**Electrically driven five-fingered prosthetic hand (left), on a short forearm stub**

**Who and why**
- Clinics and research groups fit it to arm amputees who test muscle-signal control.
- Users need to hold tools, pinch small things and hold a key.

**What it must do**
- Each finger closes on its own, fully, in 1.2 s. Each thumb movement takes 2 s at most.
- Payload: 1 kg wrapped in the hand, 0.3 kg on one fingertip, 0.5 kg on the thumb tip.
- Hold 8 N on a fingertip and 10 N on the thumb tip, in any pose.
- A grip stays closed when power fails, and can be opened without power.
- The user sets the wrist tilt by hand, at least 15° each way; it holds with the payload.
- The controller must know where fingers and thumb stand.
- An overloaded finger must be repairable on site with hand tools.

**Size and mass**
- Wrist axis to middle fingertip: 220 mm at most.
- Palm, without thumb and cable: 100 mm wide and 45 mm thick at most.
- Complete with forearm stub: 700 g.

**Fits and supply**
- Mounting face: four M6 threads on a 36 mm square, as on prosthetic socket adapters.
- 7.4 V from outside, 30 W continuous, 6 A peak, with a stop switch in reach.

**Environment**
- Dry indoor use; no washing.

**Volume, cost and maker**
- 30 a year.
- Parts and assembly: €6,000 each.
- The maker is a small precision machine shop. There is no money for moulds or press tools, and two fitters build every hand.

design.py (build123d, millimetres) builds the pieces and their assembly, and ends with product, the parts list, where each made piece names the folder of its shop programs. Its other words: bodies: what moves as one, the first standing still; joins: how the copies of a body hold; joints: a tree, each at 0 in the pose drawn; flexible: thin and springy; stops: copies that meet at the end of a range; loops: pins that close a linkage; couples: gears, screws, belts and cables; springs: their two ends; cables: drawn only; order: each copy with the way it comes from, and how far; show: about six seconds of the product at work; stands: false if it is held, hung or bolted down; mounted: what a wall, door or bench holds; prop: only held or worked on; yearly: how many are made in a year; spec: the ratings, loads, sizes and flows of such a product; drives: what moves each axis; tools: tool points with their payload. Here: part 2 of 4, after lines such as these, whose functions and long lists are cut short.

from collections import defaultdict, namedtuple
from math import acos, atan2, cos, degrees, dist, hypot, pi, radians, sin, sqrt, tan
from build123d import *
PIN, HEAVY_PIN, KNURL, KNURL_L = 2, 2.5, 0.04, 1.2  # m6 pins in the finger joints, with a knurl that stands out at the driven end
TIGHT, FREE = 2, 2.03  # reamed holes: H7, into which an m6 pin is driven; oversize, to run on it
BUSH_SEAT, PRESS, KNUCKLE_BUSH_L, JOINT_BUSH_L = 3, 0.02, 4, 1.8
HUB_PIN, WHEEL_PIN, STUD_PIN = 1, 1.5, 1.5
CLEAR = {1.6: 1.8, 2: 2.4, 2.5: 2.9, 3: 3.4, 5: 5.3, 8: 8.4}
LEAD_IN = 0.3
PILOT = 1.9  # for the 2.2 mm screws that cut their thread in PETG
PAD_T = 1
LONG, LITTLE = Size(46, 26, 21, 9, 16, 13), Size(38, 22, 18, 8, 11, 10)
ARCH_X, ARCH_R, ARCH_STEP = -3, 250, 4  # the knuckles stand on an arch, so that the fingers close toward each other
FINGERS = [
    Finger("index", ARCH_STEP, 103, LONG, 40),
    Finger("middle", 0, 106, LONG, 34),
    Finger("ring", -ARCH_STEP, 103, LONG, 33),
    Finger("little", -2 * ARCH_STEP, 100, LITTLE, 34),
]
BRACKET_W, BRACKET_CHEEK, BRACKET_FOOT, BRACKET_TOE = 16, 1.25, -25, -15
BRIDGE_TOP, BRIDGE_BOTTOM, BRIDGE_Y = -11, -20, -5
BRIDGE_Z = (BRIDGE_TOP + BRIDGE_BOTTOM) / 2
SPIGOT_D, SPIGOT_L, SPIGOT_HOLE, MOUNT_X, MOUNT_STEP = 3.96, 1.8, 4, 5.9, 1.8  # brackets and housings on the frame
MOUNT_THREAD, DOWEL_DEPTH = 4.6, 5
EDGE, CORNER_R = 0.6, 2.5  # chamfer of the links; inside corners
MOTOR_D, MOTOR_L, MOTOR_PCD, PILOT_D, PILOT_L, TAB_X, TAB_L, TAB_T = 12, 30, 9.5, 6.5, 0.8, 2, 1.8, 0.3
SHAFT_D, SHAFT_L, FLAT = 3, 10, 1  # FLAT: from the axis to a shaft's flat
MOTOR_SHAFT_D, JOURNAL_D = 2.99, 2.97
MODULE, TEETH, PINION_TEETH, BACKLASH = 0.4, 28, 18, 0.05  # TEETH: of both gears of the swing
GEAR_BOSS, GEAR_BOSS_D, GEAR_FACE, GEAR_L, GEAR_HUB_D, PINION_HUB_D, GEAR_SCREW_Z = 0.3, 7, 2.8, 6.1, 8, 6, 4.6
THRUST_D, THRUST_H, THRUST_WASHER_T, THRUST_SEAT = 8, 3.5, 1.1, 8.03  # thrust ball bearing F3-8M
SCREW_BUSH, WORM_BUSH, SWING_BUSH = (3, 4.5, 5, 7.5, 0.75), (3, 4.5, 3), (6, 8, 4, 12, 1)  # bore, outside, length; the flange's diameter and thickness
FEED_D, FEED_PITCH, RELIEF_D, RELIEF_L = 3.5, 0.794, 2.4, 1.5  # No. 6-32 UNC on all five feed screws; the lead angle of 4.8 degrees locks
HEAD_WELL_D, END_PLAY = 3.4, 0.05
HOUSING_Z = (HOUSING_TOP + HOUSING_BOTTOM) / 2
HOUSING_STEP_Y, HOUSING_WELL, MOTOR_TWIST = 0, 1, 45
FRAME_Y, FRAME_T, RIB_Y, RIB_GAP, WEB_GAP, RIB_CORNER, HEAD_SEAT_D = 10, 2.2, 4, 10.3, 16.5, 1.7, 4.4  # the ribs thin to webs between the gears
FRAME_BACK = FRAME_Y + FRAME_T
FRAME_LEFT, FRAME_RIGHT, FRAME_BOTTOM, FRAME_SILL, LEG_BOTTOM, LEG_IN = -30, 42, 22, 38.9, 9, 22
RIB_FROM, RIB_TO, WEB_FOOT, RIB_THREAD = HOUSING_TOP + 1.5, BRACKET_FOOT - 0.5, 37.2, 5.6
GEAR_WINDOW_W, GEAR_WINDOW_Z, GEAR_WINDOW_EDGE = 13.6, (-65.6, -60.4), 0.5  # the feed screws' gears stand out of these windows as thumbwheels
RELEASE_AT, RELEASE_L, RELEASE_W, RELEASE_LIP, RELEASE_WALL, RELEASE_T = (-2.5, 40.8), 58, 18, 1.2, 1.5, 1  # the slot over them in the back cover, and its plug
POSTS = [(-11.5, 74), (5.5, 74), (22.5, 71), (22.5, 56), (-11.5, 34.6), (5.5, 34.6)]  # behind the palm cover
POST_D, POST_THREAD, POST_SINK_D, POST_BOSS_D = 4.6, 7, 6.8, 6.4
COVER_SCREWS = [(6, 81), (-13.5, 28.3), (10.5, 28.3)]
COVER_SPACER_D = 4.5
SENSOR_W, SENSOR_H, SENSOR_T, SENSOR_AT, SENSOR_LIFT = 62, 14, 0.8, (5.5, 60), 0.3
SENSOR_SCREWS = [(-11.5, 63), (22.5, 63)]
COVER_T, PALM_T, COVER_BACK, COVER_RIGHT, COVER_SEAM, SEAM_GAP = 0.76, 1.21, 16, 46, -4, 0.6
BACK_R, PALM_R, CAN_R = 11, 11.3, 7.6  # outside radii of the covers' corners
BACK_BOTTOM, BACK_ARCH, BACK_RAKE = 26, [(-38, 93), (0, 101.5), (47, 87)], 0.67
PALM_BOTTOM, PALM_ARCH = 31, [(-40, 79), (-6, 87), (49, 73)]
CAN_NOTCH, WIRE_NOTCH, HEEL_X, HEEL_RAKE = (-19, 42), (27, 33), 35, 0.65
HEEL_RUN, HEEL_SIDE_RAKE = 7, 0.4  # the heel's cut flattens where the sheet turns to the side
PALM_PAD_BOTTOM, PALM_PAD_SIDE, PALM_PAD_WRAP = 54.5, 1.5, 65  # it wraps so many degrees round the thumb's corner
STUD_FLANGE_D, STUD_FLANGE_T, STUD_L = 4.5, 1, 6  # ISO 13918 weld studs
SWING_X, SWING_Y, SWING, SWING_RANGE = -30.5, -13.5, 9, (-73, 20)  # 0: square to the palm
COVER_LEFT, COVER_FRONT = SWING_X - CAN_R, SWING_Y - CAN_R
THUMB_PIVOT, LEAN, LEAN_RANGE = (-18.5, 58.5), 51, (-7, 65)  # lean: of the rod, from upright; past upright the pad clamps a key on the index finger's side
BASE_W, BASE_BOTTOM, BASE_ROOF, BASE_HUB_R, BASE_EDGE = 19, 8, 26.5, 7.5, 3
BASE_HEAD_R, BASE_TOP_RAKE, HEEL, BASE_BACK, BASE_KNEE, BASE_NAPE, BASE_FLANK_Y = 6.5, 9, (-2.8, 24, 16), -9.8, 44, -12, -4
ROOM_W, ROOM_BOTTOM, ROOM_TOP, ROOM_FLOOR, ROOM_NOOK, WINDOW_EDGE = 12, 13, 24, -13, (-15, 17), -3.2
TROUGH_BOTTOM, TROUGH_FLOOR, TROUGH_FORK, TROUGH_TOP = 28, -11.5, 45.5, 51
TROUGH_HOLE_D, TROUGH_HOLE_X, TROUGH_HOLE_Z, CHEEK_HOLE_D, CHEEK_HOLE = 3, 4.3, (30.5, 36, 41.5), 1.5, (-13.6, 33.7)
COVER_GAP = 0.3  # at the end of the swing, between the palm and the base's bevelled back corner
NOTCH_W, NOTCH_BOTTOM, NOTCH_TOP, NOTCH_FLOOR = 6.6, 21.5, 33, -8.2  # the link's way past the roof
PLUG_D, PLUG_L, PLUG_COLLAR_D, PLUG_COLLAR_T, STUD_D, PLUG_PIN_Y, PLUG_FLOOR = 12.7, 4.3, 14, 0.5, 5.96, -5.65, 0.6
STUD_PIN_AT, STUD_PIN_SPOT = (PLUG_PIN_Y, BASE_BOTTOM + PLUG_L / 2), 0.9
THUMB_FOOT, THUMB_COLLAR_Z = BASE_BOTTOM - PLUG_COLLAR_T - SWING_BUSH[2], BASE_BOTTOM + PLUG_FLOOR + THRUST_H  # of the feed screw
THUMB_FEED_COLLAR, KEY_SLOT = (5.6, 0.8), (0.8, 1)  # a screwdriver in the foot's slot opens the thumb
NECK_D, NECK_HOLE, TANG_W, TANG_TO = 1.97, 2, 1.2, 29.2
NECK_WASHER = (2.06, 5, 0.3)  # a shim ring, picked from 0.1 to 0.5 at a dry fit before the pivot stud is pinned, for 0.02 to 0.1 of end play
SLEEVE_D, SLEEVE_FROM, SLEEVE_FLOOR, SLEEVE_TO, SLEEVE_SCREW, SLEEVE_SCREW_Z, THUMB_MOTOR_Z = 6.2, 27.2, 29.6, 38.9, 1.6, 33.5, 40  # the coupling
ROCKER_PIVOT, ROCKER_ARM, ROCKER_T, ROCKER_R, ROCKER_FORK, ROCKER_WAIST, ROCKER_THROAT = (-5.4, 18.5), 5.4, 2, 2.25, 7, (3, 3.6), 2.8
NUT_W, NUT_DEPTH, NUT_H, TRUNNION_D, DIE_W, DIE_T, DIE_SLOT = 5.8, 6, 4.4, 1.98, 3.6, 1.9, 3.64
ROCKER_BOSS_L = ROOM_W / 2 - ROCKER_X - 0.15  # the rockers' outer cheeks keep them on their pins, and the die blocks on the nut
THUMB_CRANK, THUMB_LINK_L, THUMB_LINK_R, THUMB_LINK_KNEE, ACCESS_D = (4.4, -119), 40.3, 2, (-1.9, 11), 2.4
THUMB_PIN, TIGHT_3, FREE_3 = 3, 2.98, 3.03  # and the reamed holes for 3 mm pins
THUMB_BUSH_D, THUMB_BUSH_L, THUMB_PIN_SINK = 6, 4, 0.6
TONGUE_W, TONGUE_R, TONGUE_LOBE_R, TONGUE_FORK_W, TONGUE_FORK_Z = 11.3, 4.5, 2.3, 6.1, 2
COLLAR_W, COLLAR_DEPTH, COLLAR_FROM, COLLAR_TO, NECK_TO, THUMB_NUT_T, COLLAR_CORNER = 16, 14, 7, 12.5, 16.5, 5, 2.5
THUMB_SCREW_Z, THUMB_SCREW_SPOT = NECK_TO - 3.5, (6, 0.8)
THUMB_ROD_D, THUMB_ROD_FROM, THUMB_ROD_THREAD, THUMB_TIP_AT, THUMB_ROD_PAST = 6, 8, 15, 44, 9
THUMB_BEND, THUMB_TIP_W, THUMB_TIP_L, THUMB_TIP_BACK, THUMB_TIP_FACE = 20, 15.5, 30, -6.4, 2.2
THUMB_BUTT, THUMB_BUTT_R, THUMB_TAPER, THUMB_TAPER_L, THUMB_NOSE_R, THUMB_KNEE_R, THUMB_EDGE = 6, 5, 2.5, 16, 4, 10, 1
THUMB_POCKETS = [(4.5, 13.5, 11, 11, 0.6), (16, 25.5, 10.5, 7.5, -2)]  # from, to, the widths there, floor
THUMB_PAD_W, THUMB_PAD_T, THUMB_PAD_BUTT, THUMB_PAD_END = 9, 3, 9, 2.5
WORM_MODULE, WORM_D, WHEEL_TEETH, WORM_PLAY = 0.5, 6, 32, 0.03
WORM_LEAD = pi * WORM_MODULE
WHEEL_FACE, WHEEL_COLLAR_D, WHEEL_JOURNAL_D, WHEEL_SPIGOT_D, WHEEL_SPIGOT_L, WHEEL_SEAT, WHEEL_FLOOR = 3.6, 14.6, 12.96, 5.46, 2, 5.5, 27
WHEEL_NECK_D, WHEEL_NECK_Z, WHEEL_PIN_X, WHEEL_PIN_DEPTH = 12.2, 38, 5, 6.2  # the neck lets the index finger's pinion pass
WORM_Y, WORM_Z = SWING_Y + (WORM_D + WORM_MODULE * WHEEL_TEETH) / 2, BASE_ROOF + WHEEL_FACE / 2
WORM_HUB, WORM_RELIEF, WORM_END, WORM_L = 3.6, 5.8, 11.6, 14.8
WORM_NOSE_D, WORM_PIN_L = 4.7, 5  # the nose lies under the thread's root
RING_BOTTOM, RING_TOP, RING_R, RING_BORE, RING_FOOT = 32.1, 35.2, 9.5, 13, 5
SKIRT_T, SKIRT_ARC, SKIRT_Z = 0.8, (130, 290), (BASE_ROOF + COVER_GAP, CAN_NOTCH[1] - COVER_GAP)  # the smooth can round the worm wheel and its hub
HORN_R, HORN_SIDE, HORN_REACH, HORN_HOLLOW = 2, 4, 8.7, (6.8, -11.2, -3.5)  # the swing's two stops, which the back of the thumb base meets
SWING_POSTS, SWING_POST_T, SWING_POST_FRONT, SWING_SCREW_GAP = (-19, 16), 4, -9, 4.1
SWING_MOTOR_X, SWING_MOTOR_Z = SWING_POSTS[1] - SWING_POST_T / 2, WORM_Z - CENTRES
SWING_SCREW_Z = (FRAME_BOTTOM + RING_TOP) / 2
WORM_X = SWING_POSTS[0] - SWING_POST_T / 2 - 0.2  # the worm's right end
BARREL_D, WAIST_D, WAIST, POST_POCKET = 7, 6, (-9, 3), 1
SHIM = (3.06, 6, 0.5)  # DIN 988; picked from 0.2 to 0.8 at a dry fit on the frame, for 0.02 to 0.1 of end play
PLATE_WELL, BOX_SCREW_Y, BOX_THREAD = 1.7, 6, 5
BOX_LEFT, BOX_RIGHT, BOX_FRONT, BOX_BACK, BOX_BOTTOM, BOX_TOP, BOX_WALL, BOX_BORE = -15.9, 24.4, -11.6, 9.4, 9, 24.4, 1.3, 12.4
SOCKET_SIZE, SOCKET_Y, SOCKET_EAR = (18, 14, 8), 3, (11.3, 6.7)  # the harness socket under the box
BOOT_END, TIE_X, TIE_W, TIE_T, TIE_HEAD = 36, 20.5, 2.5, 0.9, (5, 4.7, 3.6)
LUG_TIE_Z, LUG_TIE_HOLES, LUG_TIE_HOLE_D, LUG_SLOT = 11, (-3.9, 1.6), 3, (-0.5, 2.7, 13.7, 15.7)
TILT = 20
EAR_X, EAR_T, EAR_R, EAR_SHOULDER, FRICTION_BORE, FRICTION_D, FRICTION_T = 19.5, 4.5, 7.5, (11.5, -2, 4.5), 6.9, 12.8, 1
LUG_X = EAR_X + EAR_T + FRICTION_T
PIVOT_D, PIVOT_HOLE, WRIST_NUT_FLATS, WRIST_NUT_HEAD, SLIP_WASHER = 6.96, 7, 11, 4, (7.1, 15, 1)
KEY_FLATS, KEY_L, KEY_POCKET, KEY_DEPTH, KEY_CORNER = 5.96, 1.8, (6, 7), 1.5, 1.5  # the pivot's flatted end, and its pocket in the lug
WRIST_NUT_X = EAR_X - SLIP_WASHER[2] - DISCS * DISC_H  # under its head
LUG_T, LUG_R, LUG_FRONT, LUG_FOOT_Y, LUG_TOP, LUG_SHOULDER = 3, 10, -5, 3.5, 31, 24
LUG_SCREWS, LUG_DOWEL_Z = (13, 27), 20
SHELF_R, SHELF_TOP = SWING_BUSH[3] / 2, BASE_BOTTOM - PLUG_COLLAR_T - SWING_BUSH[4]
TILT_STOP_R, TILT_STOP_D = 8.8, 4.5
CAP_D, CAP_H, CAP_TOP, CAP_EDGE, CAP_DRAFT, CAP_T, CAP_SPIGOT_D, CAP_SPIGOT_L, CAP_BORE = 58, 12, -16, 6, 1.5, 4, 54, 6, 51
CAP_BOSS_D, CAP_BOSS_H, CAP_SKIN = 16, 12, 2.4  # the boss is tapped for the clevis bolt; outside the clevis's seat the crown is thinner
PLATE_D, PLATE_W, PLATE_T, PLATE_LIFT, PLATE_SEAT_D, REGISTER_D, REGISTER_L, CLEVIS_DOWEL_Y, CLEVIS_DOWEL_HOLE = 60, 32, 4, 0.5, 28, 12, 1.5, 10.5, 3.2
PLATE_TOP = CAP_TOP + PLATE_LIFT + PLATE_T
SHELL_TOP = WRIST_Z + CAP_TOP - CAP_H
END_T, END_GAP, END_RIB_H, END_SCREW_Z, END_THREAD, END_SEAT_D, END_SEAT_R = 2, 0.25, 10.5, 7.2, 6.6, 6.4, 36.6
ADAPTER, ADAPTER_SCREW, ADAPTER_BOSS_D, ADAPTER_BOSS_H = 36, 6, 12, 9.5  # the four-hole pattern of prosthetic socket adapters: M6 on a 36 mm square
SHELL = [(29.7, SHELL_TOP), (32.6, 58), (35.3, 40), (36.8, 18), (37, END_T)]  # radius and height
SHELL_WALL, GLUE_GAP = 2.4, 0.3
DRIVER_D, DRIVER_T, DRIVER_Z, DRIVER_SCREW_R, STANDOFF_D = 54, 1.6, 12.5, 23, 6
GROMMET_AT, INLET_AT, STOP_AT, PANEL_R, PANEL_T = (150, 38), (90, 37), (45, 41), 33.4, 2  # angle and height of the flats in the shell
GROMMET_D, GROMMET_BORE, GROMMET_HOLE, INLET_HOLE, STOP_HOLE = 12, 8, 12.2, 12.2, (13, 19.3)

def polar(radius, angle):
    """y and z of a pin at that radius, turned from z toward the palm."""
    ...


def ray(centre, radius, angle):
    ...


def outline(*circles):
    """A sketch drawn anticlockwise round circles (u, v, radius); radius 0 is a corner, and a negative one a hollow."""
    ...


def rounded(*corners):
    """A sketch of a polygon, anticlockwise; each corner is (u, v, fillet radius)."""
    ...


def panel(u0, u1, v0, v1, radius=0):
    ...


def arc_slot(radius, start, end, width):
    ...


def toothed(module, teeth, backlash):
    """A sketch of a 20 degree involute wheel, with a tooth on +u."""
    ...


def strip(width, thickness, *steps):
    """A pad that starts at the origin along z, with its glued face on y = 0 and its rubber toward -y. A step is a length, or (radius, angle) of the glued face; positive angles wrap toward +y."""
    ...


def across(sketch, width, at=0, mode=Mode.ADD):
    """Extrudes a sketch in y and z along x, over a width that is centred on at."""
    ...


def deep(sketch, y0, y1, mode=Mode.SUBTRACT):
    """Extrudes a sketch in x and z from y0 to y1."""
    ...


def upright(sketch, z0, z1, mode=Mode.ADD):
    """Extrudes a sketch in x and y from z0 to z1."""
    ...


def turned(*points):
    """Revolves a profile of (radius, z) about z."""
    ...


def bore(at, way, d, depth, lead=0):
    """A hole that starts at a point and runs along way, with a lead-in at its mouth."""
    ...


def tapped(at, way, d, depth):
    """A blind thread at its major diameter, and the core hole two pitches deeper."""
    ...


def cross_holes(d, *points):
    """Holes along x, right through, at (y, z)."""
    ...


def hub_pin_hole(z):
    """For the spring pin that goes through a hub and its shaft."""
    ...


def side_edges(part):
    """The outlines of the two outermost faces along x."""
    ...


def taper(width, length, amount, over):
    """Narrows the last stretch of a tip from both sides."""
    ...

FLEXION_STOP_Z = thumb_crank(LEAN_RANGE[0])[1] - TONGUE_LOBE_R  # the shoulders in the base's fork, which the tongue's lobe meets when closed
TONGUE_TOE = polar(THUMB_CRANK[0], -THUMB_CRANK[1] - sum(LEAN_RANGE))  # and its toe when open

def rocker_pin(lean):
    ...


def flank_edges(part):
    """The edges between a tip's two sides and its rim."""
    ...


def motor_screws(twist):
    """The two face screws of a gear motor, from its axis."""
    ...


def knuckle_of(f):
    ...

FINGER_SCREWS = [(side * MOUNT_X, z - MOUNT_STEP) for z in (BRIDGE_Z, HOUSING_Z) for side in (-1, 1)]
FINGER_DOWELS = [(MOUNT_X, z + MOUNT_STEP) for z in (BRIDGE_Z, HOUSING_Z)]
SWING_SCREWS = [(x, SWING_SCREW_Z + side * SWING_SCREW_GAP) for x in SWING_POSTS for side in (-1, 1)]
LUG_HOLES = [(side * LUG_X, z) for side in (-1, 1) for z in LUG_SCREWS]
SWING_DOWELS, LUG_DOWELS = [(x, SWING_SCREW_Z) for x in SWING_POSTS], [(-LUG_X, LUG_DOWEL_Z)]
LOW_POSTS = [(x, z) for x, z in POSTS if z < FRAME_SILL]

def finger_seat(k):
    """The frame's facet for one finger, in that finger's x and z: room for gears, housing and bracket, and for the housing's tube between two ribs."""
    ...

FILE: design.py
def lower_face():
    """Where the frame's front is flat for the lugs and the swing drive: all under the sill but the two posts' bosses."""
    r = POST_BOSS_D / 2
    bosses = [corner for x, z in LOW_POSTS[::-1] for corner in ((x + r, FRAME_SILL, RIB_CORNER), (x + r, z - r, r - 0.2), (x - r, z - r, r - 0.2), (x - r, FRAME_SILL, RIB_CORNER))]
    return rounded((-60, 0, 0), (60, 0, 0), (60, FRAME_SILL, 0), *bosses, (-60, FRAME_SILL, 0))


def gear_window(f):
    """Its left, right, bottom and top."""
    x = (knuckle_of(f) * Pos(0, FRAME_Y, 0)).position.X
    return x - GEAR_WINDOW_W / 2, x + GEAR_WINDOW_W / 2, *(f.z + z for z in GEAR_WINDOW_Z)


def make_palm_frame():
    """Carries the fingers, drives, lugs and covers."""
    out, crown = LUG_X + LUG_T, BRACKET_W / 2
    top = [f.z + BRIDGE_TOP for f in FINGERS]
    with BuildPart() as frame:
        deep(rounded((FRAME_LEFT, LEG_BOTTOM, 1), (-LEG_IN, LEG_BOTTOM, 1), (-LEG_IN, FRAME_BOTTOM - 0.5, CORNER_R), (LEG_IN, FRAME_BOTTOM - 0.5, CORNER_R), (LEG_IN, LEG_BOTTOM, 1), (out, LEG_BOTTOM, 1), (out, FRAME_SILL, CORNER_R),
                     (FRAME_RIGHT, FRAME_SILL, 1), (FRAME_RIGHT, top[3], 2), (ARCH_X + crown, top[1] + 1, 2), (ARCH_X - crown, top[1] + 1, 2), (FRAME_LEFT, top[0], 2)), RIB_Y, FRAME_BACK, Mode.ADD)
        deep(lower_face(), 0, FRAME_Y)
        for k, f in enumerate(FINGERS):
            seat = knuckle_of(f) * Plane.XZ.offset(-FRAME_Y).location
            extrude(seat * finger_seat(k), FRAME_Y, dir=Plane(seat).z_dir, mode=Mode.SUBTRACT)
            with Locations(*(seat * Pos(0, z) for z in (BRIDGE_Z, HOUSING_Z))):
                Hole(SPIGOT_HOLE / 2, 10)
            with Locations(*(seat * Pos(x, z) for x, z in FINGER_DOWELS)):
                Hole(FREE / 2, 10)
            with Locations(*(seat * Pos(x, z, -FRAME_T) for x, z in FINGER_SCREWS)):
                Hole(CLEAR[2] / 2, 10)
                Cylinder(HEAD_SEAT_D / 2, 10, align=(Align.CENTER, Align.CENTER, Align.MAX), mode=Mode.SUBTRACT)
            if f.size is LONG:  # the little finger's gear stands free under the frame's corner
                deep(panel(*gear_window(f), RIB_CORNER), 0, 20)
                extrude(Plane.XZ.offset(GEAR_WINDOW_EDGE - FRAME_BACK) * panel(*gear_window(f), RIB_CORNER), GEAR_WINDOW_EDGE, dir=(0, 1, 0), taper=-45, mode=Mode.SUBTRACT)
            else:  # and its outer screws' seats run out at the frame's edge
                for x, z in FINGER_SCREWS[1::2]:
                    extrude(seat * Pos(x, z, -FRAME_T) * panel(0, 10, -HEAD_SEAT_D / 2, HEAD_SEAT_D / 2), 10, dir=-Plane(seat).z_dir, mode=Mode.SUBTRACT)
        for d, holes in ((CLEAR[2], SWING_SCREWS), (CLEAR[2.5], LUG_HOLES), (PIN, SWING_DOWELS + LUG_DOWELS), (2, COVER_SCREWS)):
            with Locations(*(Plane((x, FRAME_BACK, z), z_dir=(0, 1, 0)) for x, z in holes)):
                Hole(d / 2, 10)
        for x, z in SENSOR_SCREWS:
            tapped((x, FRAME_BACK, z), (0, -1, 0), 2, RIB_THREAD)
        with Locations(*(Plane((x, FRAME_BACK, z), z_dir=(0, 1, 0)) for x, z in POSTS)):
            CounterSinkHole(CLEAR[3] / 2, POST_SINK_D / 2, 10, 90)
    return frame.part


def make_cover_post():
    length = RIB_Y - COVER_FRONT - PALM_T - STUD_FLANGE_T
    with BuildPart() as post:
        Cylinder(POST_D / 2, length, align=(Align.CENTER, Align.CENTER, Align.MIN))
        tapped((0, 0, 0), (0, 0, 1), 3, POST_THREAD)
        tapped((0, 0, length), (0, 0, -1), 3, POST_THREAD)
    return post.part


def make_cover_spacer():
    with BuildPart() as spacer:
        Cylinder(COVER_SPACER_D / 2, COVER_BACK - COVER_T - FRAME_BACK, align=(Align.CENTER, Align.CENTER, Align.MIN))
        Hole(CLEAR[2] / 2)
    return spacer.part


def girth(grow):
    """The plan of the palm round both covers, grown outward by so much."""
    return outline((SWING_X, SWING_Y, CAN_R + grow), (COVER_RIGHT - PALM_R, COVER_FRONT + PALM_R, PALM_R + grow), (COVER_RIGHT - BACK_R, COVER_BACK - BACK_R, BACK_R + grow), (COVER_LEFT + BACK_R, COVER_BACK - BACK_R, BACK_R + grow))


def arch(points):
    """All that lies under an arc, in x and z."""
    with BuildSketch() as sketch:
        with BuildLine():
            ThreePointArc(*points)
            Polyline(points[0], (points[0][0], 0), (points[-1][0], 0), points[-1])
        make_face()
    return sketch.sketch


def heel_cut():
    """The corner that is cut from both covers on the little finger's side."""
    x, z = HEEL_X + HEEL_RUN, WIRE_NOTCH[1] + HEEL_RUN * HEEL_RAKE
    return rounded((HEEL_X - 20, WIRE_NOTCH[1] - 20 * HEEL_RAKE, 0), (x + 10, 0, 0), (x + 10, z + 10 * HEEL_SIDE_RAKE, 0), (x, z, 5))


def make_palm_cover():
    with BuildPart() as cover:
        upright(girth(0) - girth(-PALM_T), PALM_BOTTOM, 120)
        upright(panel(-60, 60, COVER_SEAM - SEAM_GAP, 60), 0, 130, Mode.SUBTRACT)
        deep(arch(PALM_ARCH), -40, 40, Mode.INTERSECT)
        deep(panel(-60, CAN_NOTCH[0], 0, CAN_NOTCH[1], 2), -40, 40)
        deep(panel(WIRE_NOTCH[0], 60, 0, WIRE_NOTCH[1], 1), -40, 40)
        deep(heel_cut(), -40, 40)
    return cover.part


def make_palm_pad():
    with BuildPart() as pad:
        upright(girth(PAD_T) - girth(0), PALM_PAD_BOTTOM, 120)
        upright(Pos(SWING_X, SWING_Y) * Rot(0, 0, -PALM_PAD_WRAP) * panel(-20, 0, -20, 0), 0, 130, Mode.SUBTRACT)
        upright(panel(-60, 0, SWING_Y, 60), 0, 130, Mode.SUBTRACT)
        upright(panel(0, 60, COVER_FRONT + PALM_R + PALM_PAD_SIDE, 60), 0, 130, Mode.SUBTRACT)
        deep(arch(PALM_ARCH), -40, 40, Mode.INTERSECT)
    return pad.part


def release_slot(grow=0):
    (x, z), half, r = RELEASE_AT, RELEASE_L / 2 + grow, RELEASE_W / 2 + grow
    return outline((x - half + r, z, r), (x + half - r, z, r))


def make_back_cover():
    with BuildPart() as cover:
        upright(girth(0) - girth(-COVER_T), BACK_BOTTOM, 120)
        upright(panel(-60, 60, -60, COVER_SEAM), 0, 130, Mode.SUBTRACT)
        extrude(Plane.XZ.offset(-COVER_BACK) * arch(BACK_ARCH), 40, dir=(0, -1, -BACK_RAKE), both=True, mode=Mode.INTERSECT)
        deep(heel_cut(), -40, 40)
        for x, z in COVER_SCREWS:
            bore((x, COVER_BACK, z), (0, -1, 0), CLEAR[2], 2)
        deep(release_slot(), 0, 40)
    return cover.part


def make_sensor_board():
    """Four Hall sensors that read the sliders' magnets through the frame, and a counter for the thumb's two encoders."""
    with BuildPart() as board:
        upright(panel(-SENSOR_W / 2, SENSOR_W / 2, -SENSOR_H / 2, SENSOR_H / 2, 1), 0, SENSOR_T)
        with Locations(*((SENSOR_AT[0] - x, z - SENSOR_AT[1]) for x, z in SENSOR_SCREWS)):
            Hole(1.1)
    return board.part


# ---------------------------------------------------------------- thumb


def make_thumb_base():
    half, back, rake = BASE_W / 2, BASE_HUB_R + 5, radians(BASE_TOP_RAKE)
    top = THUMB_PIVOT[1] + BASE_HEAD_R / cos(rake) - (back - THUMB_PIVOT[0]) * tan(rake)
    with BuildPart() as base:
        across(outline(HEEL, (back, BASE_BOTTOM, 0), (back, top, 0), (*THUMB_PIVOT, BASE_HEAD_R)), BASE_W)
        fillet([edge for edge in side_edges(base) if edge.center().Y < BASE_HUB_R], BASE_EDGE)
        across(rounded((BASE_BACK, BASE_ROOF, 0), (20, BASE_ROOF, 0), (20, 80, 0), (BASE_NAPE, 80, 0), (BASE_NAPE, THUMB_PIVOT[1], 10), (BASE_BACK, BASE_KNEE, 10)), BASE_W, mode=Mode.SUBTRACT)
        upright(outline((0, 0, BASE_HUB_R), (-half, BASE_FLANK_Y, 0), (-half, -40, 0), (half, -40, 0), (half, BASE_FLANK_Y, 0)), 0, 80, Mode.INTERSECT)
        deep(panel(-20, 20, ROOM_BOTTOM, ROOM_TOP), WINDOW_EDGE, 20)  # the window round the feed screw
        deep(panel(-ROOM_W / 2, ROOM_W / 2, ROOM_BOTTOM, ROOM_TOP, CORNER_R), ROOM_FLOOR, 20)
        deep(panel(-ROOM_W / 2, ROOM_W / 2, ROOM_NOOK[1], ROOM_TOP, CORNER_R), ROOM_NOOK[0], 20)
        deep(panel(-ROOM_W / 2, ROOM_W / 2, TROUGH_BOTTOM, TROUGH_TOP, CORNER_R), -40, TROUGH_FLOOR)
        deep(panel(-ROOM_W / 2, ROOM_W / 2, TROUGH_FORK, TROUGH_TOP, CORNER_R), -40, 20)
        deep(panel(-NOTCH_W / 2, NOTCH_W / 2, TROUGH_FORK, 80), -40, 20)
        deep(panel(-ROOM_W / 2, ROOM_W / 2, FLEXION_STOP_Z, 80), -40, 20)
        for z, reach in ((BASE_ROOF, CAN_R), (FLEXION_STOP_Z, CAN_R + PAD_T)):  # the bevel that clears the palm's cover and pad
            upright(Rot(0, 0, -SWING_RANGE[1]) * panel(0, 20, -reach - COVER_GAP, 0), z, 80, Mode.SUBTRACT)
        for z in TROUGH_HOLE_Z:
            for side in (-1, 1):
                bore((side * TROUGH_HOLE_X, TROUGH_FLOOR, z), (0, 1, 0), TROUGH_HOLE_D, 5)
        deep(panel(-NOTCH_W / 2, NOTCH_W / 2, NOTCH_BOTTOM, NOTCH_TOP, CORNER_R), -40, NOTCH_FLOOR)
        bore((0, 0, BASE_BOTTOM), (0, 0, 1), PLUG_D, ROOM_BOTTOM - BASE_BOTTOM + 0.5, LEAD_IN)
        bore((0, 0, ROOM_TOP), (0, 0, 1), WHEEL_SEAT, 3)
        for x, y in motor_screws(90):
            bore((x, y, ROOM_TOP), (0, 0, 1), CLEAR[1.6], 3)
        bore((WHEEL_PIN_X, 0, ROOM_TOP), (0, 0, 1), WHEEL_PIN, 3)
        cross_holes(STUD_PIN, STUD_PIN_AT)  # with a spot face on each side
        for side in (-1, 1):
            bore((side * half, *STUD_PIN_AT), (-side, 0, 0), ACCESS_D, STUD_PIN_SPOT)
        cross_holes(THUMB_BUSH_D, THUMB_PIVOT)
        cross_holes(CHEEK_HOLE_D, CHEEK_HOLE)
        cross_holes(TIGHT, ROCKER_PIVOT)
        cross_holes(ACCESS_D, rocker_pin(LEAN))  # to press the link's pin in
    return base.part


def pivot_stud_profile():
    plug, collar, stud, foot = PLUG_D / 2 - 0.015, PLUG_COLLAR_D / 2, STUD_D / 2, THUMB_FOOT - BASE_BOTTOM
    return [(stud - LEAD_IN, foot), (stud, foot + LEAD_IN), (stud, -PLUG_COLLAR_T), (collar, -PLUG_COLLAR_T), (collar, 0), (plug, 0), (plug, PLUG_L - LEAD_IN), (plug - LEAD_IN, PLUG_L)]


def make_pivot_stud():
    """Closes the thumb base from below, and carries the feed screw's foot and its thrust bearing; a spring pin in its slot holds it."""
    profile = pivot_stud_profile()
    with BuildPart() as stud:
        turned((0, profile[0][1]), *profile, (0, PLUG_L))
        Hole(SHAFT_D / 2)
        bore((0, 0, PLUG_L), (0, 0, -1), THRUST_SEAT, PLUG_L - PLUG_FLOOR)
        across(panel(-PLUG_D, PLUG_PIN_Y + STUD_PIN / 2, (PLUG_L - STUD_PIN) / 2, (PLUG_L + STUD_PIN) / 2), PLUG_D, mode=Mode.SUBTRACT)
    return stud.part


def thumb_bush_profile():
    r = (THUMB_BUSH_D + PRESS) / 2
    return [(r - LEAD_IN, 0), (r, LEAD_IN), (r, THUMB_BUSH_L)]


def make_thumb_bush():
    with BuildPart() as bush:
        turned((0, 0), *thumb_bush_profile(), (0, THUMB_BUSH_L))
        Hole(FREE_3 / 2)
    return bush.part


THUMB_THREAD = (THUMB_COLLAR_Z + THUMB_FEED_COLLAR[1] + RELIEF_L, BASE_ROOF - WHEEL_SPIGOT_L - END_PLAY - NECK_WASHER[2])


def thumb_screw_profile():
    journal, collar, relief, thread, neck = JOURNAL_D / 2, THUMB_FEED_COLLAR[0] / 2, RELIEF_D / 2, FEED_D / 2, NECK_D / 2
    (start, end), top = THUMB_THREAD, THUMB_COLLAR_Z + THUMB_FEED_COLLAR[1]
    return [(journal - LEAD_IN, THUMB_FOOT), (journal, THUMB_FOOT + LEAD_IN), (journal, THUMB_COLLAR_Z), (collar, THUMB_COLLAR_Z), (collar, top), (relief, top), (relief, start), (thread, start),
            (thread, end - LEAD_IN), (thread - LEAD_IN, end), (neck, end), (neck, TANG_TO - 0.2), (neck - 0.2, TANG_TO)]


def make_thumb_feed_screw():
    """Its collar stands on a thrust ball bearing, and a washer under the worm wheel takes its pull; its tang floats in the coupling, so that no thrust reaches the motor."""
    with BuildPart() as screw:
        turned((0, THUMB_FOOT), *thumb_screw_profile(), (0, TANG_TO))
        for side in (-1, 1):
            upright(panel(*sorted((side * TANG_W / 2, side * FEED_D)), -FEED_D, FEED_D), WHEEL_FLOOR, TANG_TO, Mode.SUBTRACT)
        upright(panel(-KEY_SLOT[0] / 2, KEY_SLOT[0] / 2, -FEED_D, FEED_D), THUMB_FOOT, THUMB_FOOT + KEY_SLOT[1], Mode.SUBTRACT)
    return screw.part


def make_thumb_coupling():
    with BuildPart() as coupling:
        turned((0, SLEEVE_FROM), (SLEEVE_D / 2, SLEEVE_FROM), (SLEEVE_D / 2, SLEEVE_TO), (0, SLEEVE_TO))
        bore((0, 0, SLEEVE_TO), (0, 0, -1), SHAFT_D, SLEEVE_TO - SLEEVE_FLOOR)
        upright(panel(-TANG_W / 2 - 0.03, TANG_W / 2 + 0.03, -SLEEVE_D, SLEEVE_D), SLEEVE_FROM, SLEEVE_FLOOR + 0.2, Mode.SUBTRACT)
        bore((0, 0, SLEEVE_SCREW_Z), (1, 0, 0), SLEEVE_SCREW, SLEEVE_D)
    return coupling.part


def make_barrel_nut():
    with BuildPart() as nut:
        across(panel(-NUT_DEPTH / 2, NUT_DEPTH / 2, -NUT_H / 2, NUT_H / 2, LEAD_IN), NUT_W)
        with Locations(Plane.YZ):
            Cylinder(TRUNNION_D / 2, NUT_W + 2 * DIE_T)
        Hole(FEED_D / 2)
    return nut.part


def make_die_block():
    """Turns on a trunnion of the nut, and slides on its flat sides in the rocker's slot."""
    with BuildPart() as block:
        across(panel(-DIE_W / 2, DIE_W / 2, -DIE_W / 2, DIE_W / 2, LEAD_IN), DIE_T)
        cross_holes(FREE, (0, 0))
    return block.part


def make_thumb_rocker():
    (y, z), r = ROCKER_WAIST, ROCKER_R
    with BuildPart() as rocker:
        across(outline((-ROCKER_ARM, 0, r), (y, 1 - z, 1), (ROCKER_FORK, -r, 0), (ROCKER_FORK, r, 0), (y, z - 1, 1)), ROCKER_T, ROCKER_T / 2)
        across(outline((0, 0, r), (ROCKER_FORK, -r, 0), (ROCKER_FORK, r, 0)), ROCKER_BOSS_L, ROCKER_BOSS_L / 2)
        across(panel(ROCKER_THROAT, 20, -DIE_SLOT / 2, DIE_SLOT / 2, 0.8), ROCKER_T, ROCKER_T / 2, Mode.SUBTRACT)
        cross_holes(FREE, (0, 0))
        cross_holes(TIGHT, (-ROCKER_ARM, 0))
    return rocker.part


def make_thumb_link():
    y, z = THUMB_LINK_KNEE
    with BuildPart() as link:
        across(outline((0, 0, THUMB_LINK_R), (y + 11.5, z, -10), (0, THUMB_LINK_L, THUMB_LINK_R), (y + 7.5, z, 10)), NUT_W)
        cross_holes(FREE, (0, 0), (0, THUMB_LINK_L))
    return link.part


def collar_section():
    with BuildSketch() as sketch:
        Rectangle(COLLAR_W, COLLAR_DEPTH)
        chamfer(sketch.vertices(), COLLAR_CORNER)
    return sketch.sketch


def make_thumb_collar():
    half = COLLAR_DEPTH / 2 - 0.5
    with BuildPart() as collar:
        upright(collar_section(), COLLAR_FROM, COLLAR_TO)
        with Locations((0, 0, COLLAR_TO)):
            Cylinder(COLLAR_DEPTH / 2 - 0.2, NECK_TO - COLLAR_TO, align=(Align.CENTER, Align.CENTER, Align.MIN))
        across(outline((0, 0, TONGUE_R), (*polar(*THUMB_CRANK), TONGUE_LOBE_R), (half, COLLAR_FROM, 0), (-half, COLLAR_FROM, 0), (*TONGUE_TOE, TONGUE_LOBE_R)), TONGUE_W)
        upright(panel(-TONGUE_FORK_W / 2, TONGUE_FORK_W / 2, -20, 20), -20, TONGUE_FORK_Z, Mode.SUBTRACT)
        tapped((0, 0, NECK_TO), (0, 0, -1), THUMB_ROD_D, NECK_TO - THUMB_ROD_FROM + 1.5)
        bore((0, -COLLAR_DEPTH / 2, THUMB_SCREW_Z), (0, 1, 0), 3, COLLAR_DEPTH / 2)
        bore((0, -COLLAR_DEPTH / 2, THUMB_SCREW_Z), (0, 1, 0), *THUMB_SCREW_SPOT)
        cross_holes(TIGHT_3, (0, 0))
        cross_holes(TIGHT, polar(*THUMB_CRANK))
    return collar.part


def make_thumb_lock_nut():
    with BuildPart() as nut:
        upright(collar_section(), 0, THUMB_NUT_T)
        chamfer(nut.faces().sort_by(Axis.Z)[-1].edges(), 1)
        Hole(THUMB_ROD_D / 2)
    return nut.part


def thumb_rod_profile():
    r, end = THUMB_ROD_D / 2, THUMB_TIP_AT + THUMB_ROD_PAST
    return [(r - 0.7, THUMB_ROD_FROM), (r, THUMB_ROD_FROM + 0.7), (r, THUMB_ROD_FROM + THUMB_ROD_THREAD + 2), (r - 0.015, THUMB_ROD_FROM + THUMB_ROD_THREAD + 3), (r - 0.015, end - 0.7), (r - 0.7, end)]


def make_thumb_rod():
    profile = thumb_rod_profile()
    with BuildPart() as rod:
        turned((0, profile[0][1]), *profile, (0, profile[-1][1]))
        cross_holes(THUMB_PIN, (0, THUMB_TIP_AT))
    return rod.part


def butt(side, along):
    """A point of the thumb tip, given across and along the rod."""
    y, z = polar(along, THUMB_BEND)
    return y + side * cos(radians(THUMB_BEND)), z + side * sin(radians(THUMB_BEND))


def thumb_knee(side, y):
    """How far along the rod the butt's face on that side meets the tip's face at y."""
    return (butt(side, 0)[0] - y) / sin(radians(THUMB_BEND))

def make_thumb_tip():
    r = THUMB_BUTT_R
    with BuildPart() as tip:
        across(rounded((*butt(-r, -THUMB_BUTT), 1.5), (*butt(r, -THUMB_BUTT), 1.5), (*butt(r, thumb_knee(r, THUMB_TIP_FACE)), THUMB_KNEE_R), (THUMB_TIP_FACE, THUMB_TIP_L, THUMB_NOSE_R), (THUMB_TIP_BACK, THUMB_TIP_L, 1.5), (*butt(-r, thumb_knee(-r, THUMB_TIP_BACK)), 6)), THUMB_TIP_W)
        taper(THUMB_TIP_W, THUMB_TIP_L, THUMB_TAPER, THUMB_TAPER_L)
        fillet(flank_edges(tip), THUMB_EDGE)
        for z0, z1, w0, w1, floor in THUMB_POCKETS:
            deep(rounded((-w0 / 2, z0, 1.7), (w0 / 2, z0, 1.7), (w1 / 2, z1, 1.7), (-w1 / 2, z1, 1.7)), -20, floor)
        bore((0, *butt(0, -THUMB_BUTT)), (0, *butt(0, 1)), THUMB_ROD_D, THUMB_BUTT + THUMB_ROD_PAST + 0.5)
        for side in (-1, 1):
            bore((side * THUMB_TIP_W / 2, 0, 0), (-side, 0, 0), TIGHT_3, THUMB_TIP_W / 2, THUMB_PIN_SINK)
    return tip.part


def thumb_pad_steps():
    blend = THUMB_KNEE_R * tan(radians(THUMB_BEND / 2))
    knee = butt(THUMB_BUTT_R, thumb_knee(THUMB_BUTT_R, THUMB_TIP_FACE))[1]
    return THUMB_PAD_BUTT, (THUMB_KNEE_R, -THUMB_BEND), THUMB_TIP_L - THUMB_NOSE_R - knee - blend, (THUMB_NOSE_R, 90), THUMB_PAD_END


def make_thumb_pad():
    return strip(THUMB_PAD_W, THUMB_PAD_T, *thumb_pad_steps())


def make_collar_pad():
    return strip(THUMB_PAD_W, PAD_T, NECK_TO + THUMB_NUT_T - COLLAR_FROM - 2)


# ---------------------------------------------------------------- thumb swing


def worm_wheel_profile():
    spigot, tips, foot = WHEEL_SPIGOT_D / 2, WORM_MODULE * (WHEEL_TEETH / 2 + 1), BASE_ROOF - WHEEL_SPIGOT_L
    collar, journal, rim = WHEEL_COLLAR_D / 2, WHEEL_JOURNAL_D / 2, BASE_ROOF + WHEEL_FACE
    return [(spigot - LEAD_IN, foot), (spigot, foot + LEAD_IN), (spigot, BASE_ROOF), (tips, BASE_ROOF), (tips, rim), (collar, rim), (collar, RING_BOTTOM - 0.2), (journal, RING_BOTTOM - 0.2), (journal, WHEEL_NECK_Z - 0.6), (WHEEL_NECK_D / 2, WHEEL_NECK_Z), (WHEEL_NECK_D / 2, THUMB_MOTOR_Z)]


WHEEL_HELIX = degrees(atan2(WORM_MODULE, WORM_D))


def make_worm_wheel():
    """Its hub is the thumb's upper journal and carries the flexion motor; its bore is the feed screw's upper bearing. The bore is masked, and the teeth are cut after plating."""
    profile = worm_wheel_profile()
    twist = degrees(WHEEL_FACE * tan(radians(WHEEL_HELIX)) / (WORM_MODULE * WHEEL_TEETH / 2))
    with BuildPart() as wheel:
        teeth = (Pos(0, 0, BASE_ROOF) * Rot(0, 0, -twist / 2) * toothed(WORM_MODULE, WHEEL_TEETH, WORM_PLAY)).face()
        add(Solid.extrude_linear_with_rotation(teeth, (0, 0, BASE_ROOF), (0, 0, WHEEL_FACE), twist))
        turned((0, profile[0][1]), *profile[:3], (WHEEL_COLLAR_D / 2, BASE_ROOF), *profile[6:], (0, THUMB_MOTOR_Z))
        bore((0, 0, THUMB_MOTOR_Z), (0, 0, -1), PILOT_D, THUMB_MOTOR_Z - WHEEL_FLOOR)
        bore((0, 0, THUMB_MOTOR_Z), (0, 0, -1), NECK_HOLE, THUMB_MOTOR_Z)
        bore((WHEEL_PIN_X, 0, BASE_ROOF), (0, 0, 1), WHEEL_PIN, WHEEL_PIN_DEPTH)
        for x, y in motor_screws(90):
            bore((x, y, THUMB_MOTOR_Z), (0, 0, -1), CLEAR[1.6], THUMB_MOTOR_Z)
    return wheel.part


WORM_ROOT, WORM_TIP = WORM_D / 2 - 1.25 * WORM_MODULE, WORM_D / 2 + WORM_MODULE
WORM_GAP = WORM_LEAD / 2 + WORM_PLAY - 2.5 * WORM_MODULE * tan(radians(20))  # the groove's width at its root
WORM_PIN_Z, SWING_GEAR_X = (WORM_END + WORM_L) / 2, SWING_MOTOR_X + SWING_POST_T + 0.1
HALF_TOOTH = 180 / TEETH
# The groove's centre on the worm's +x side, about a quarter turn before it takes a tooth of the wheel as drawn
WORM_PHASE = (WORM_X - SWING_X + radians(SWING) * WORM_MODULE * WHEEL_TEETH / 2 - WORM_LEAD * (90 + HALF_TOOTH) / 360) % WORM_LEAD


def worm_profile():
    return [(WORM_TIP, 0), (WORM_TIP, WORM_HUB), (WORM_ROOT, WORM_HUB), (WORM_ROOT, WORM_RELIEF), (WORM_TIP, WORM_RELIEF), (WORM_TIP, WORM_END)]


def worm_nose_profile():
    return [(WORM_NOSE_D / 2, WORM_END), (WORM_NOSE_D / 2, WORM_L)]


def make_worm():
    """It is pinned through its nose, beyond the mesh, where the overhung shaft is hardly bent; its hub keeps the bush in the post."""
    flare = (WORM_TIP + 0.2 - WORM_ROOT) * tan(radians(20))
    with BuildPart() as groove:
        with BuildLine(mode=Mode.PRIVATE):
            path = Helix(WORM_LEAD, WORM_LEAD, WORM_D / 2)
        with BuildSketch(Plane.XZ):
            Polygon((WORM_ROOT, -WORM_GAP / 2), (WORM_TIP + 0.2, -WORM_GAP / 2 - flare), (WORM_TIP + 0.2, WORM_GAP / 2 + flare), (WORM_ROOT, WORM_GAP / 2), align=None)
        sweep(path=path, is_frenet=True)
    with BuildPart() as worm:
        turned((0, WORM_RELIEF), *worm_profile()[-2:], (0, WORM_END))
        for k in range(int((WORM_RELIEF - WORM_PHASE) / WORM_LEAD) - 1, int((WORM_END - WORM_PHASE) / WORM_LEAD) + 2):
            add(Pos(0, 0, WORM_PHASE + k * WORM_LEAD) * groove.part, mode=Mode.SUBTRACT)
        turned((0, 0), *worm_profile()[:2], (WORM_ROOT - 0.02, WORM_HUB), (WORM_ROOT - 0.02, WORM_RELIEF), (0, WORM_RELIEF))
        turned((0, WORM_END), *worm_nose_profile(), (0, WORM_L))
        Hole(SHAFT_D / 2)
        hub_pin_hole(WORM_PIN_Z)
    return worm.part


WORM_THRUST_X = (SWING_POSTS[0] + SWING_POST_T / 2 - POST_POCKET, SWING_MOTOR_X + POST_POCKET)  # the floors on which the two thrust bearings stand


def worm_shaft_profile():
    """z is the hand's x."""
    journal, barrel, waist = JOURNAL_D / 2, BARREL_D / 2, WAIST_D / 2
    start, left, right, end = WORM_X - WORM_L, WORM_THRUST_X[0] + THRUST_H + SHIM[2], WORM_THRUST_X[1] - THRUST_H - END_PLAY, SWING_GEAR_X + GEAR_L + LEAD_IN
    return [(journal - 0.2, start), (journal, start + LEAD_IN), (journal, left), (barrel, left), (barrel, WAIST[0]), (waist, WAIST[0]), (waist, WAIST[1]), (barrel, WAIST[1]),
            (barrel, right), (journal, right), (journal, end - LEAD_IN), (journal - LEAD_IN, end)]


def make_worm_shaft():
    profile = worm_shaft_profile()
    with BuildPart() as shaft:
        turned((0, profile[0][1]), *profile, (0, profile[-1][1]))
        hub_pin_hole(WORM_X - WORM_PIN_Z)
        hub_pin_hole(SWING_GEAR_X + GEAR_SCREW_Z)
    return shaft.part


def swing_mounting(x):
    for side in (-1, 1):
        tapped((x, FRAME_Y, SWING_SCREW_Z + side * SWING_SCREW_GAP), (0, -1, 0), 2, MOUNT_THREAD)
    bore((x, FRAME_Y, SWING_SCREW_Z), (0, -1, 0), TIGHT, DOWEL_DEPTH)


def horns():
    """The round stops that the thumb base meets: with its back when it is swung out, and with its bevel when it is swung in."""
    x, y, _ = (Rot(0, 0, SWING_RANGE[0]) * Pos(-HORN_SIDE, BASE_BACK + HORN_R)).position
    return (SWING_X + x, SWING_Y + y, HORN_R), (SWING_X + HORN_REACH, SWING_Y - CAN_R - COVER_GAP + HORN_R, HORN_R)


def worm_bearing_seat(x, outward):
    """In a post: the pocket for the thrust bearing, and the seat of the bush behind it."""
    bore((x - outward * SWING_POST_T / 2, WORM_Y, WORM_Z), (outward, 0, 0), THRUST_SEAT, POST_POCKET)
    bore((x - outward * SWING_POST_T / 2, WORM_Y, WORM_Z), (outward, 0, 0), WORM_BUSH[1], SWING_POST_T)


def make_swing_bracket():
    """Holds the worm shaft's left bearing and the thumb's upper journal, stops the swing both ways, and covers the wheel's teeth."""
    x, half = SWING_POSTS[0], SWING_POST_T / 2
    heel, (out, inward), (u, v, hollow) = x - half - RING_FOOT, horns(), HORN_HOLLOW
    with BuildPart() as bracket:
        upright(outline((SWING_X, SWING_Y, RING_R), (SWING_X + u, SWING_Y + v, hollow), inward, (x + half, SWING_POST_FRONT - 5, 0), (x + half, FRAME_Y, 0), (heel, FRAME_Y, 0), (heel - 4, 1.5, -4), (SWING_X, SWING_Y, RING_R), out), RING_BOTTOM, RING_TOP)
        with BuildSketch(Plane.XY.offset(SKIRT_Z[0])):
            with Locations((SWING_X, SWING_Y)):
                Circle(RING_R)
                Circle(RING_R - SKIRT_T, mode=Mode.SUBTRACT)
            Polygon((SWING_X, SWING_Y), *(ray((SWING_X, SWING_Y), 2 * RING_R, radians(angle)) for angle in (SKIRT_ARC[0], sum(SKIRT_ARC) / 2, SKIRT_ARC[1])), align=None, mode=Mode.INTERSECT)
        extrude(amount=SKIRT_Z[1] - SKIRT_Z[0])
        across(panel(SWING_POST_FRONT + 1, FRAME_Y, FRAME_BOTTOM, RING_BOTTOM), SWING_POST_T, x)
        bore((SWING_X, SWING_Y, RING_BOTTOM), (0, 0, 1), RING_BORE, 10, LEAD_IN)
        worm_bearing_seat(x, -1)
        swing_mounting(x)
    return bracket.part


def make_swing_motor_plate():
    x, face, bottom = SWING_POSTS[1], SWING_MOTOR_X + SWING_POST_T, BOX_BOTTOM + BOX_WALL + 0.2
    with BuildPart() as plate:
        across(rounded((SWING_POST_FRONT, bottom, 1), (FRAME_Y - 1, bottom, 1), (FRAME_Y - 1, FRAME_BOTTOM - 3, 5), (FRAME_Y, FRAME_BOTTOM, 0), (FRAME_Y, RING_TOP, 0), (SWING_POST_FRONT, RING_TOP, 6)), SWING_POST_T, x)
        worm_bearing_seat(x, 1)
        cross_holes(PILOT_D, (WORM_Y, SWING_MOTOR_Z))
        for y, z in motor_screws(MOTOR_TWIST):
            cross_holes(CLEAR[1.6], (WORM_Y + y, SWING_MOTOR_Z + z))
            bore((face, WORM_Y + y, SWING_MOTOR_Z + z), (-1, 0, 0), HEAD_WELL_D, PLATE_WELL)
        swing_mounting(x)
        tapped((x, BOX_SCREW_Y, bottom), (0, 0, 1), 2, BOX_THREAD)
    return plate.part


def make_motor_box():
    """The black case over the swing motor; it also carries the harness socket."""
    plate = SWING_MOTOR_X - 0.2
    with BuildPart() as box:
        across(panel(BOX_FRONT, BOX_BACK, BOX_BOTTOM, BOX_TOP, 1), BOX_RIGHT - BOX_LEFT, (BOX_LEFT + BOX_RIGHT) / 2)
        bore((BOX_LEFT, WORM_Y, SWING_MOTOR_Z), (1, 0, 0), BOX_BORE, BOX_RIGHT - BOX_LEFT)
        across(panel(BOX_FRONT + BOX_WALL, 20, BOX_BOTTOM + BOX_WALL + 0.2, 40), 20, plate + 10, Mode.SUBTRACT)
        for floor, side in zip(WORM_THRUST_X, (-1, 1)):  # room for the thrust bearings
            across(panel(WORM_Y - THRUST_D / 2, WORM_Y + THRUST_D / 2, BOX_TOP - 4, 40), 20, floor + side * (10 - THRUST_H - 0.3), Mode.SUBTRACT)
        upright(panel(TIE_X - 1.75, 40, BOX_FRONT + BOX_WALL, 20), 0, 40, Mode.SUBTRACT)
        bore((SWING_POSTS[1], BOX_SCREW_Y, BOX_BOTTOM), (0, 0, 1), CLEAR[2], 3)
        for side in (-1, 1):
            bore((side * SOCKET_EAR[0], SOCKET_EAR[1], BOX_BOTTOM), (0, 0, 1), PILOT, 7)
    return box.part


# ---------------------------------------------------------------- wrist and forearm


def lug(side, profile):
    """A plate on the wrist bolt, with a pocket that keys the pivot and a foot that is screwed to the frame."""
    middle, (y, z) = side * (LUG_X + LUG_T / 2), KEY_POCKET
    pocket = panel(-y / 2, y / 2, -z / 2, z / 2, KEY_CORNER)
    across(profile, LUG_T, middle)
    across(rounded((LUG_FOOT_Y, LEG_BOTTOM, 1), (FRAME_Y, LEG_BOTTOM, 0), (FRAME_Y, LUG_TOP, 0), (LUG_FOOT_Y, LUG_TOP, 1)), LUG_X - LEG_IN, side * (LUG_X + LEG_IN) / 2)
    across(arc_slot(TILT_STOP_R, 180 - TILT + 0.6, 180 + TILT - 0.6, TILT_STOP_D + 0.2), LUG_T, middle, Mode.SUBTRACT)
    cross_holes(CLEAR[5], (0, 0))
    across(pocket, KEY_DEPTH, side * (LUG_X + KEY_DEPTH / 2), Mode.SUBTRACT)
    extrude(Plane((side * (LUG_X + LEAD_IN), 0, 0), x_dir=(0, 1, 0), z_dir=(-side, 0, 0)) * pocket, LEAD_IN, taper=-45, mode=Mode.SUBTRACT)
    for z in LUG_SCREWS:
        tapped((side * LUG_X, FRAME_Y, z), (0, -1, 0), 2.5, MOUNT_THREAD)


def make_right_lug():
    """It goes on last, and its screws' clearance lets it find its place on the pivot."""
    with BuildPart() as part:
        lug(1, outline((0, 0, LUG_R), (FRAME_Y, LUG_TOP, 0), (LUG_FRONT + 1, LUG_TOP - 3, 3)))
        cross_holes(LUG_TIE_HOLE_D, *((y, LUG_TIE_Z) for y in LUG_TIE_HOLES))
    return part.part


def make_left_lug():
    """Its shelf holds the thumb's lower bush."""
    shelf = THUMB_FOOT
    with BuildPart() as part:
        lug(-1, outline((0, 0, LUG_R), (FRAME_Y, LUG_TOP, 0), (LUG_FOOT_Y + 1, LUG_TOP - 1, 1), (LUG_FOOT_Y - 2.5, LUG_SHOULDER + 2.5, -2.5), (LUG_FRONT + 1, LUG_SHOULDER - 1, 1), (LUG_FRONT - 2.5, SHELF_TOP + 2.5, -2.5), (SWING_Y, SHELF_TOP, 0), (SWING_Y, shelf, 0)))
        upright(outline((SWING_X, SWING_Y, SHELF_R), (-LUG_X, LUG_FRONT - 2.5, 0), (SWING_X - 1, LUG_FRONT - 2.5, 0)), shelf, SHELF_TOP)
        bore((SWING_X, SWING_Y, SHELF_TOP), (0, 0, -1), SWING_BUSH[1], 20)
        across(panel(*LUG_SLOT, 0.8), LUG_T, -LUG_X - LUG_T / 2, Mode.SUBTRACT)
        bore((-LUG_X, FRAME_Y, LUG_DOWEL_Z), (0, -1, 0), TIGHT, DOWEL_DEPTH)
    return part.part


def make_wrist_clevis():
    half, bottom = PLATE_W / 2, PLATE_TOP - PLATE_T
    with BuildPart() as clevis:
        with BuildSketch(Plane.XY.offset(bottom)) as plate:
            Circle(PLATE_D / 2)
            Rectangle(2 * PLATE_D, PLATE_W, mode=Mode.INTERSECT)
            fillet(plate.vertices(), 3)
        extrude(amount=PLATE_T)
        for side in (-1, 1):
            across(outline((-half, PLATE_TOP, 0), (half, PLATE_TOP, 0), EAR_SHOULDER, (0, 0, EAR_R)), EAR_T, side * (EAR_X + EAR_T / 2))
        foot = CAP_TOP - REGISTER_L
        turned((0, foot), (REGISTER_D / 2 - 0.32, foot), (REGISTER_D / 2 - 0.02, foot + LEAD_IN), (REGISTER_D / 2 - 0.02, CAP_TOP), (PLATE_SEAT_D / 2, CAP_TOP), (PLATE_SEAT_D / 2, bottom), (0, bottom))
        bore((0, 0, PLATE_TOP), (0, 0, -1), CLEAR[8], 20)
        bore((0, CLEVIS_DOWEL_Y, PLATE_TOP), (0, 0, -1), CLEVIS_DOWEL_HOLE, 20)
        cross_holes(PIVOT_HOLE, (0, 0))
        cross_holes(2.5, (0, -TILT_STOP_R))
    return clevis.part


WRIST_NUT_L = LUG_X + KEY_DEPTH - WRIST_NUT_X


def make_wrist_nut():
    """The wrist's pivot. Its flats key it in the lug, so that it needs no spanner, and the bolt clamps its end on the pocket's floor; z = 0 is under its head."""
    with BuildPart() as nut:
        upright(hexagon(WRIST_NUT_FLATS), -WRIST_NUT_HEAD, 0)
        turned((0, 0), (PIVOT_D / 2, 0), (PIVOT_D / 2, WRIST_NUT_L - 0.2), (PIVOT_D / 2 - 0.2, WRIST_NUT_L), (0, WRIST_NUT_L))
        for side in (-1, 1):
            upright(panel(-PIVOT_D, PIVOT_D, *sorted((side * KEY_FLATS / 2, side * PIVOT_D))), WRIST_NUT_L - KEY_L, WRIST_NUT_L, Mode.SUBTRACT)
        Hole(2.5)
    return nut.part


def make_forearm_cap():
    """Its top is z = 0."""
    r, spigot, foot = CAP_D / 2, CAP_SPIGOT_D / 2, -CAP_H - CAP_SPIGOT_L
    with BuildPart() as cap:
        revolve(Plane.XZ * rounded((CAP_BORE / 2, foot, 0), (spigot - 0.5, foot, 0), (spigot, foot + 0.5, 0), (spigot, -CAP_H, 0), (r, -CAP_H, 0), (r - CAP_DRAFT, 0, CAP_EDGE), (REGISTER_D / 2, 0, 0), (REGISTER_D / 2, -REGISTER_L - 0.2, 0), (4, -REGISTER_L - 0.2, 0), (4, -CAP_BOSS_H, 0), (CAP_BOSS_D / 2, -CAP_BOSS_H, 0), (CAP_BOSS_D / 2, -CAP_T, 0), (PLATE_SEAT_D / 2, -CAP_T, 0), (PLATE_SEAT_D / 2, -CAP_SKIN, 0), (CAP_BORE / 2, -CAP_SKIN, 0)), Axis.Z)
        bore((0, CLEVIS_DOWEL_Y, 0), (0, 0, -1), TIGHT_3, 10)
    return cap.part


def flat_on_shell(angle, z):
    """The outer face of one of the shell's flats; its z points outward and its y up."""
    return Plane((*ray((0, 0), PANEL_R, radians(angle)), z), x_dir=(*ray((0, 0), 1, radians(angle + 90)), 0), z_dir=(*ray((0, 0), 1, radians(angle)), 0))


END_RIBS = [45 + 90 * k for k in range(4)]
END_RIB_R = SHELL[-1][0] - SHELL_WALL - END_GAP
ADAPTER_HOLES = [ray((0, 0), ADAPTER / sqrt(2), radians(angle - 45)) for angle in END_RIBS]
DRIVER_SCREWS = [ray((0, 0), DRIVER_SCREW_R, radians(angle)) for angle in END_RIBS]


def radial(angle, radius):
    """The place of one of the end plate's screws at that radius, and the way in."""
    return (*ray((0, 0), radius, radians(angle)), END_SCREW_Z), (*ray((0, 0), -1, radians(angle)), 0)


def make_forearm_shell():
    neck = CAP_SPIGOT_D / 2 + GLUE_GAP
    inside = [(neck, SHELL_TOP - CAP_SPIGOT_L - 1), *((r - SHELL_WALL, z) for r, z in SHELL[1:])]
    with BuildPart() as shell:
        with BuildSketch(Plane.XZ):
            with BuildLine():
                Spline(*SHELL)
                Line(SHELL[-1], inside[-1])
                Spline(*inside)
                Polyline(inside[0], (neck, SHELL_TOP), SHELL[0])
            make_face()
        revolve(axis=Axis.Z)
        for angle in END_RIBS:
            bore(*radial(angle, END_SEAT_R + 1), END_SEAT_D, 1)
            bore(*radial(angle, END_SEAT_R), CLEAR[3], 2 * SHELL_WALL)
        for at, (w, h) in ((GROMMET_AT, (18, 18)), (INLET_AT, (18, 18)), (STOP_AT, (16, 22))):  # flats for the grommet, the socket and the stop switch
            plane = flat_on_shell(*at)
            extrude(plane.offset(1) * panel(-w / 2 - 1.5, w / 2 + 1.5, -h / 2 - 1.5, h / 2 + 1.5, 3.5), -PANEL_T - 1)
            extrude(plane * panel(-w / 2, w / 2, -h / 2, h / 2, 2), 10, mode=Mode.SUBTRACT)
        for at, d in ((GROMMET_AT, GROMMET_HOLE), (INLET_AT, INLET_HOLE)):
            bore(flat_on_shell(*at).origin, -flat_on_shell(*at).z_dir, d, 5)
        extrude(flat_on_shell(*STOP_AT) * panel(-STOP_HOLE[0] / 2, STOP_HOLE[0] / 2, -STOP_HOLE[1] / 2, STOP_HOLE[1] / 2), -5, mode=Mode.SUBTRACT)
    return shell.part


def make_end_plate():
    """The mounting face: a socket adapter, a pylon or a bench plate is bolted to it. The shell stands on it and is screwed to its ribs, which also carry the driver board."""
    with BuildPart() as plate:
        with BuildSketch(Plane.XY.offset(END_T)):
            with PolarLocations(DRIVER_SCREW_R + 10 - STANDOFF_D / 2, len(END_RIBS), END_RIBS[0]):
                SlotOverall(20, STANDOFF_D)
            Circle(END_RIB_R, mode=Mode.INTERSECT)
        extrude(amount=DRIVER_Z - END_T)
        with BuildSketch(Plane.XY.offset(END_RIB_H)):
            Circle(SHELL[-1][0])
            Circle(DRIVER_SCREW_R + STANDOFF_D / 2, mode=Mode.SUBTRACT)
        extrude(amount=DRIVER_Z, mode=Mode.SUBTRACT)
        Cylinder(SHELL[-1][0], END_T, align=(Align.CENTER, Align.CENTER, Align.MIN))
        with Locations(*ADAPTER_HOLES):
            Cylinder(ADAPTER_BOSS_D / 2, ADAPTER_BOSS_H, align=(Align.CENTER, Align.CENTER, Align.MIN))
            Hole(ADAPTER_SCREW / 2, ADAPTER_BOSS_H)
        for (x, y), angle in zip(DRIVER_SCREWS, END_RIBS):
            tapped((x, y, DRIVER_Z), (0, 0, -1), 2.5, RIB_THREAD)
            tapped(*radial(angle, END_RIB_R), 3, END_THREAD)
    return plate.part


def make_driver_board():
    """Three dual H-bridges, the controller and its regulator."""
    with BuildPart() as board:
        Cylinder(DRIVER_D / 2, DRIVER_T, align=(Align.CENTER, Align.CENTER, Align.MIN))
        with Locations(*DRIVER_SCREWS):
            Hole(1.35)
    return board.part
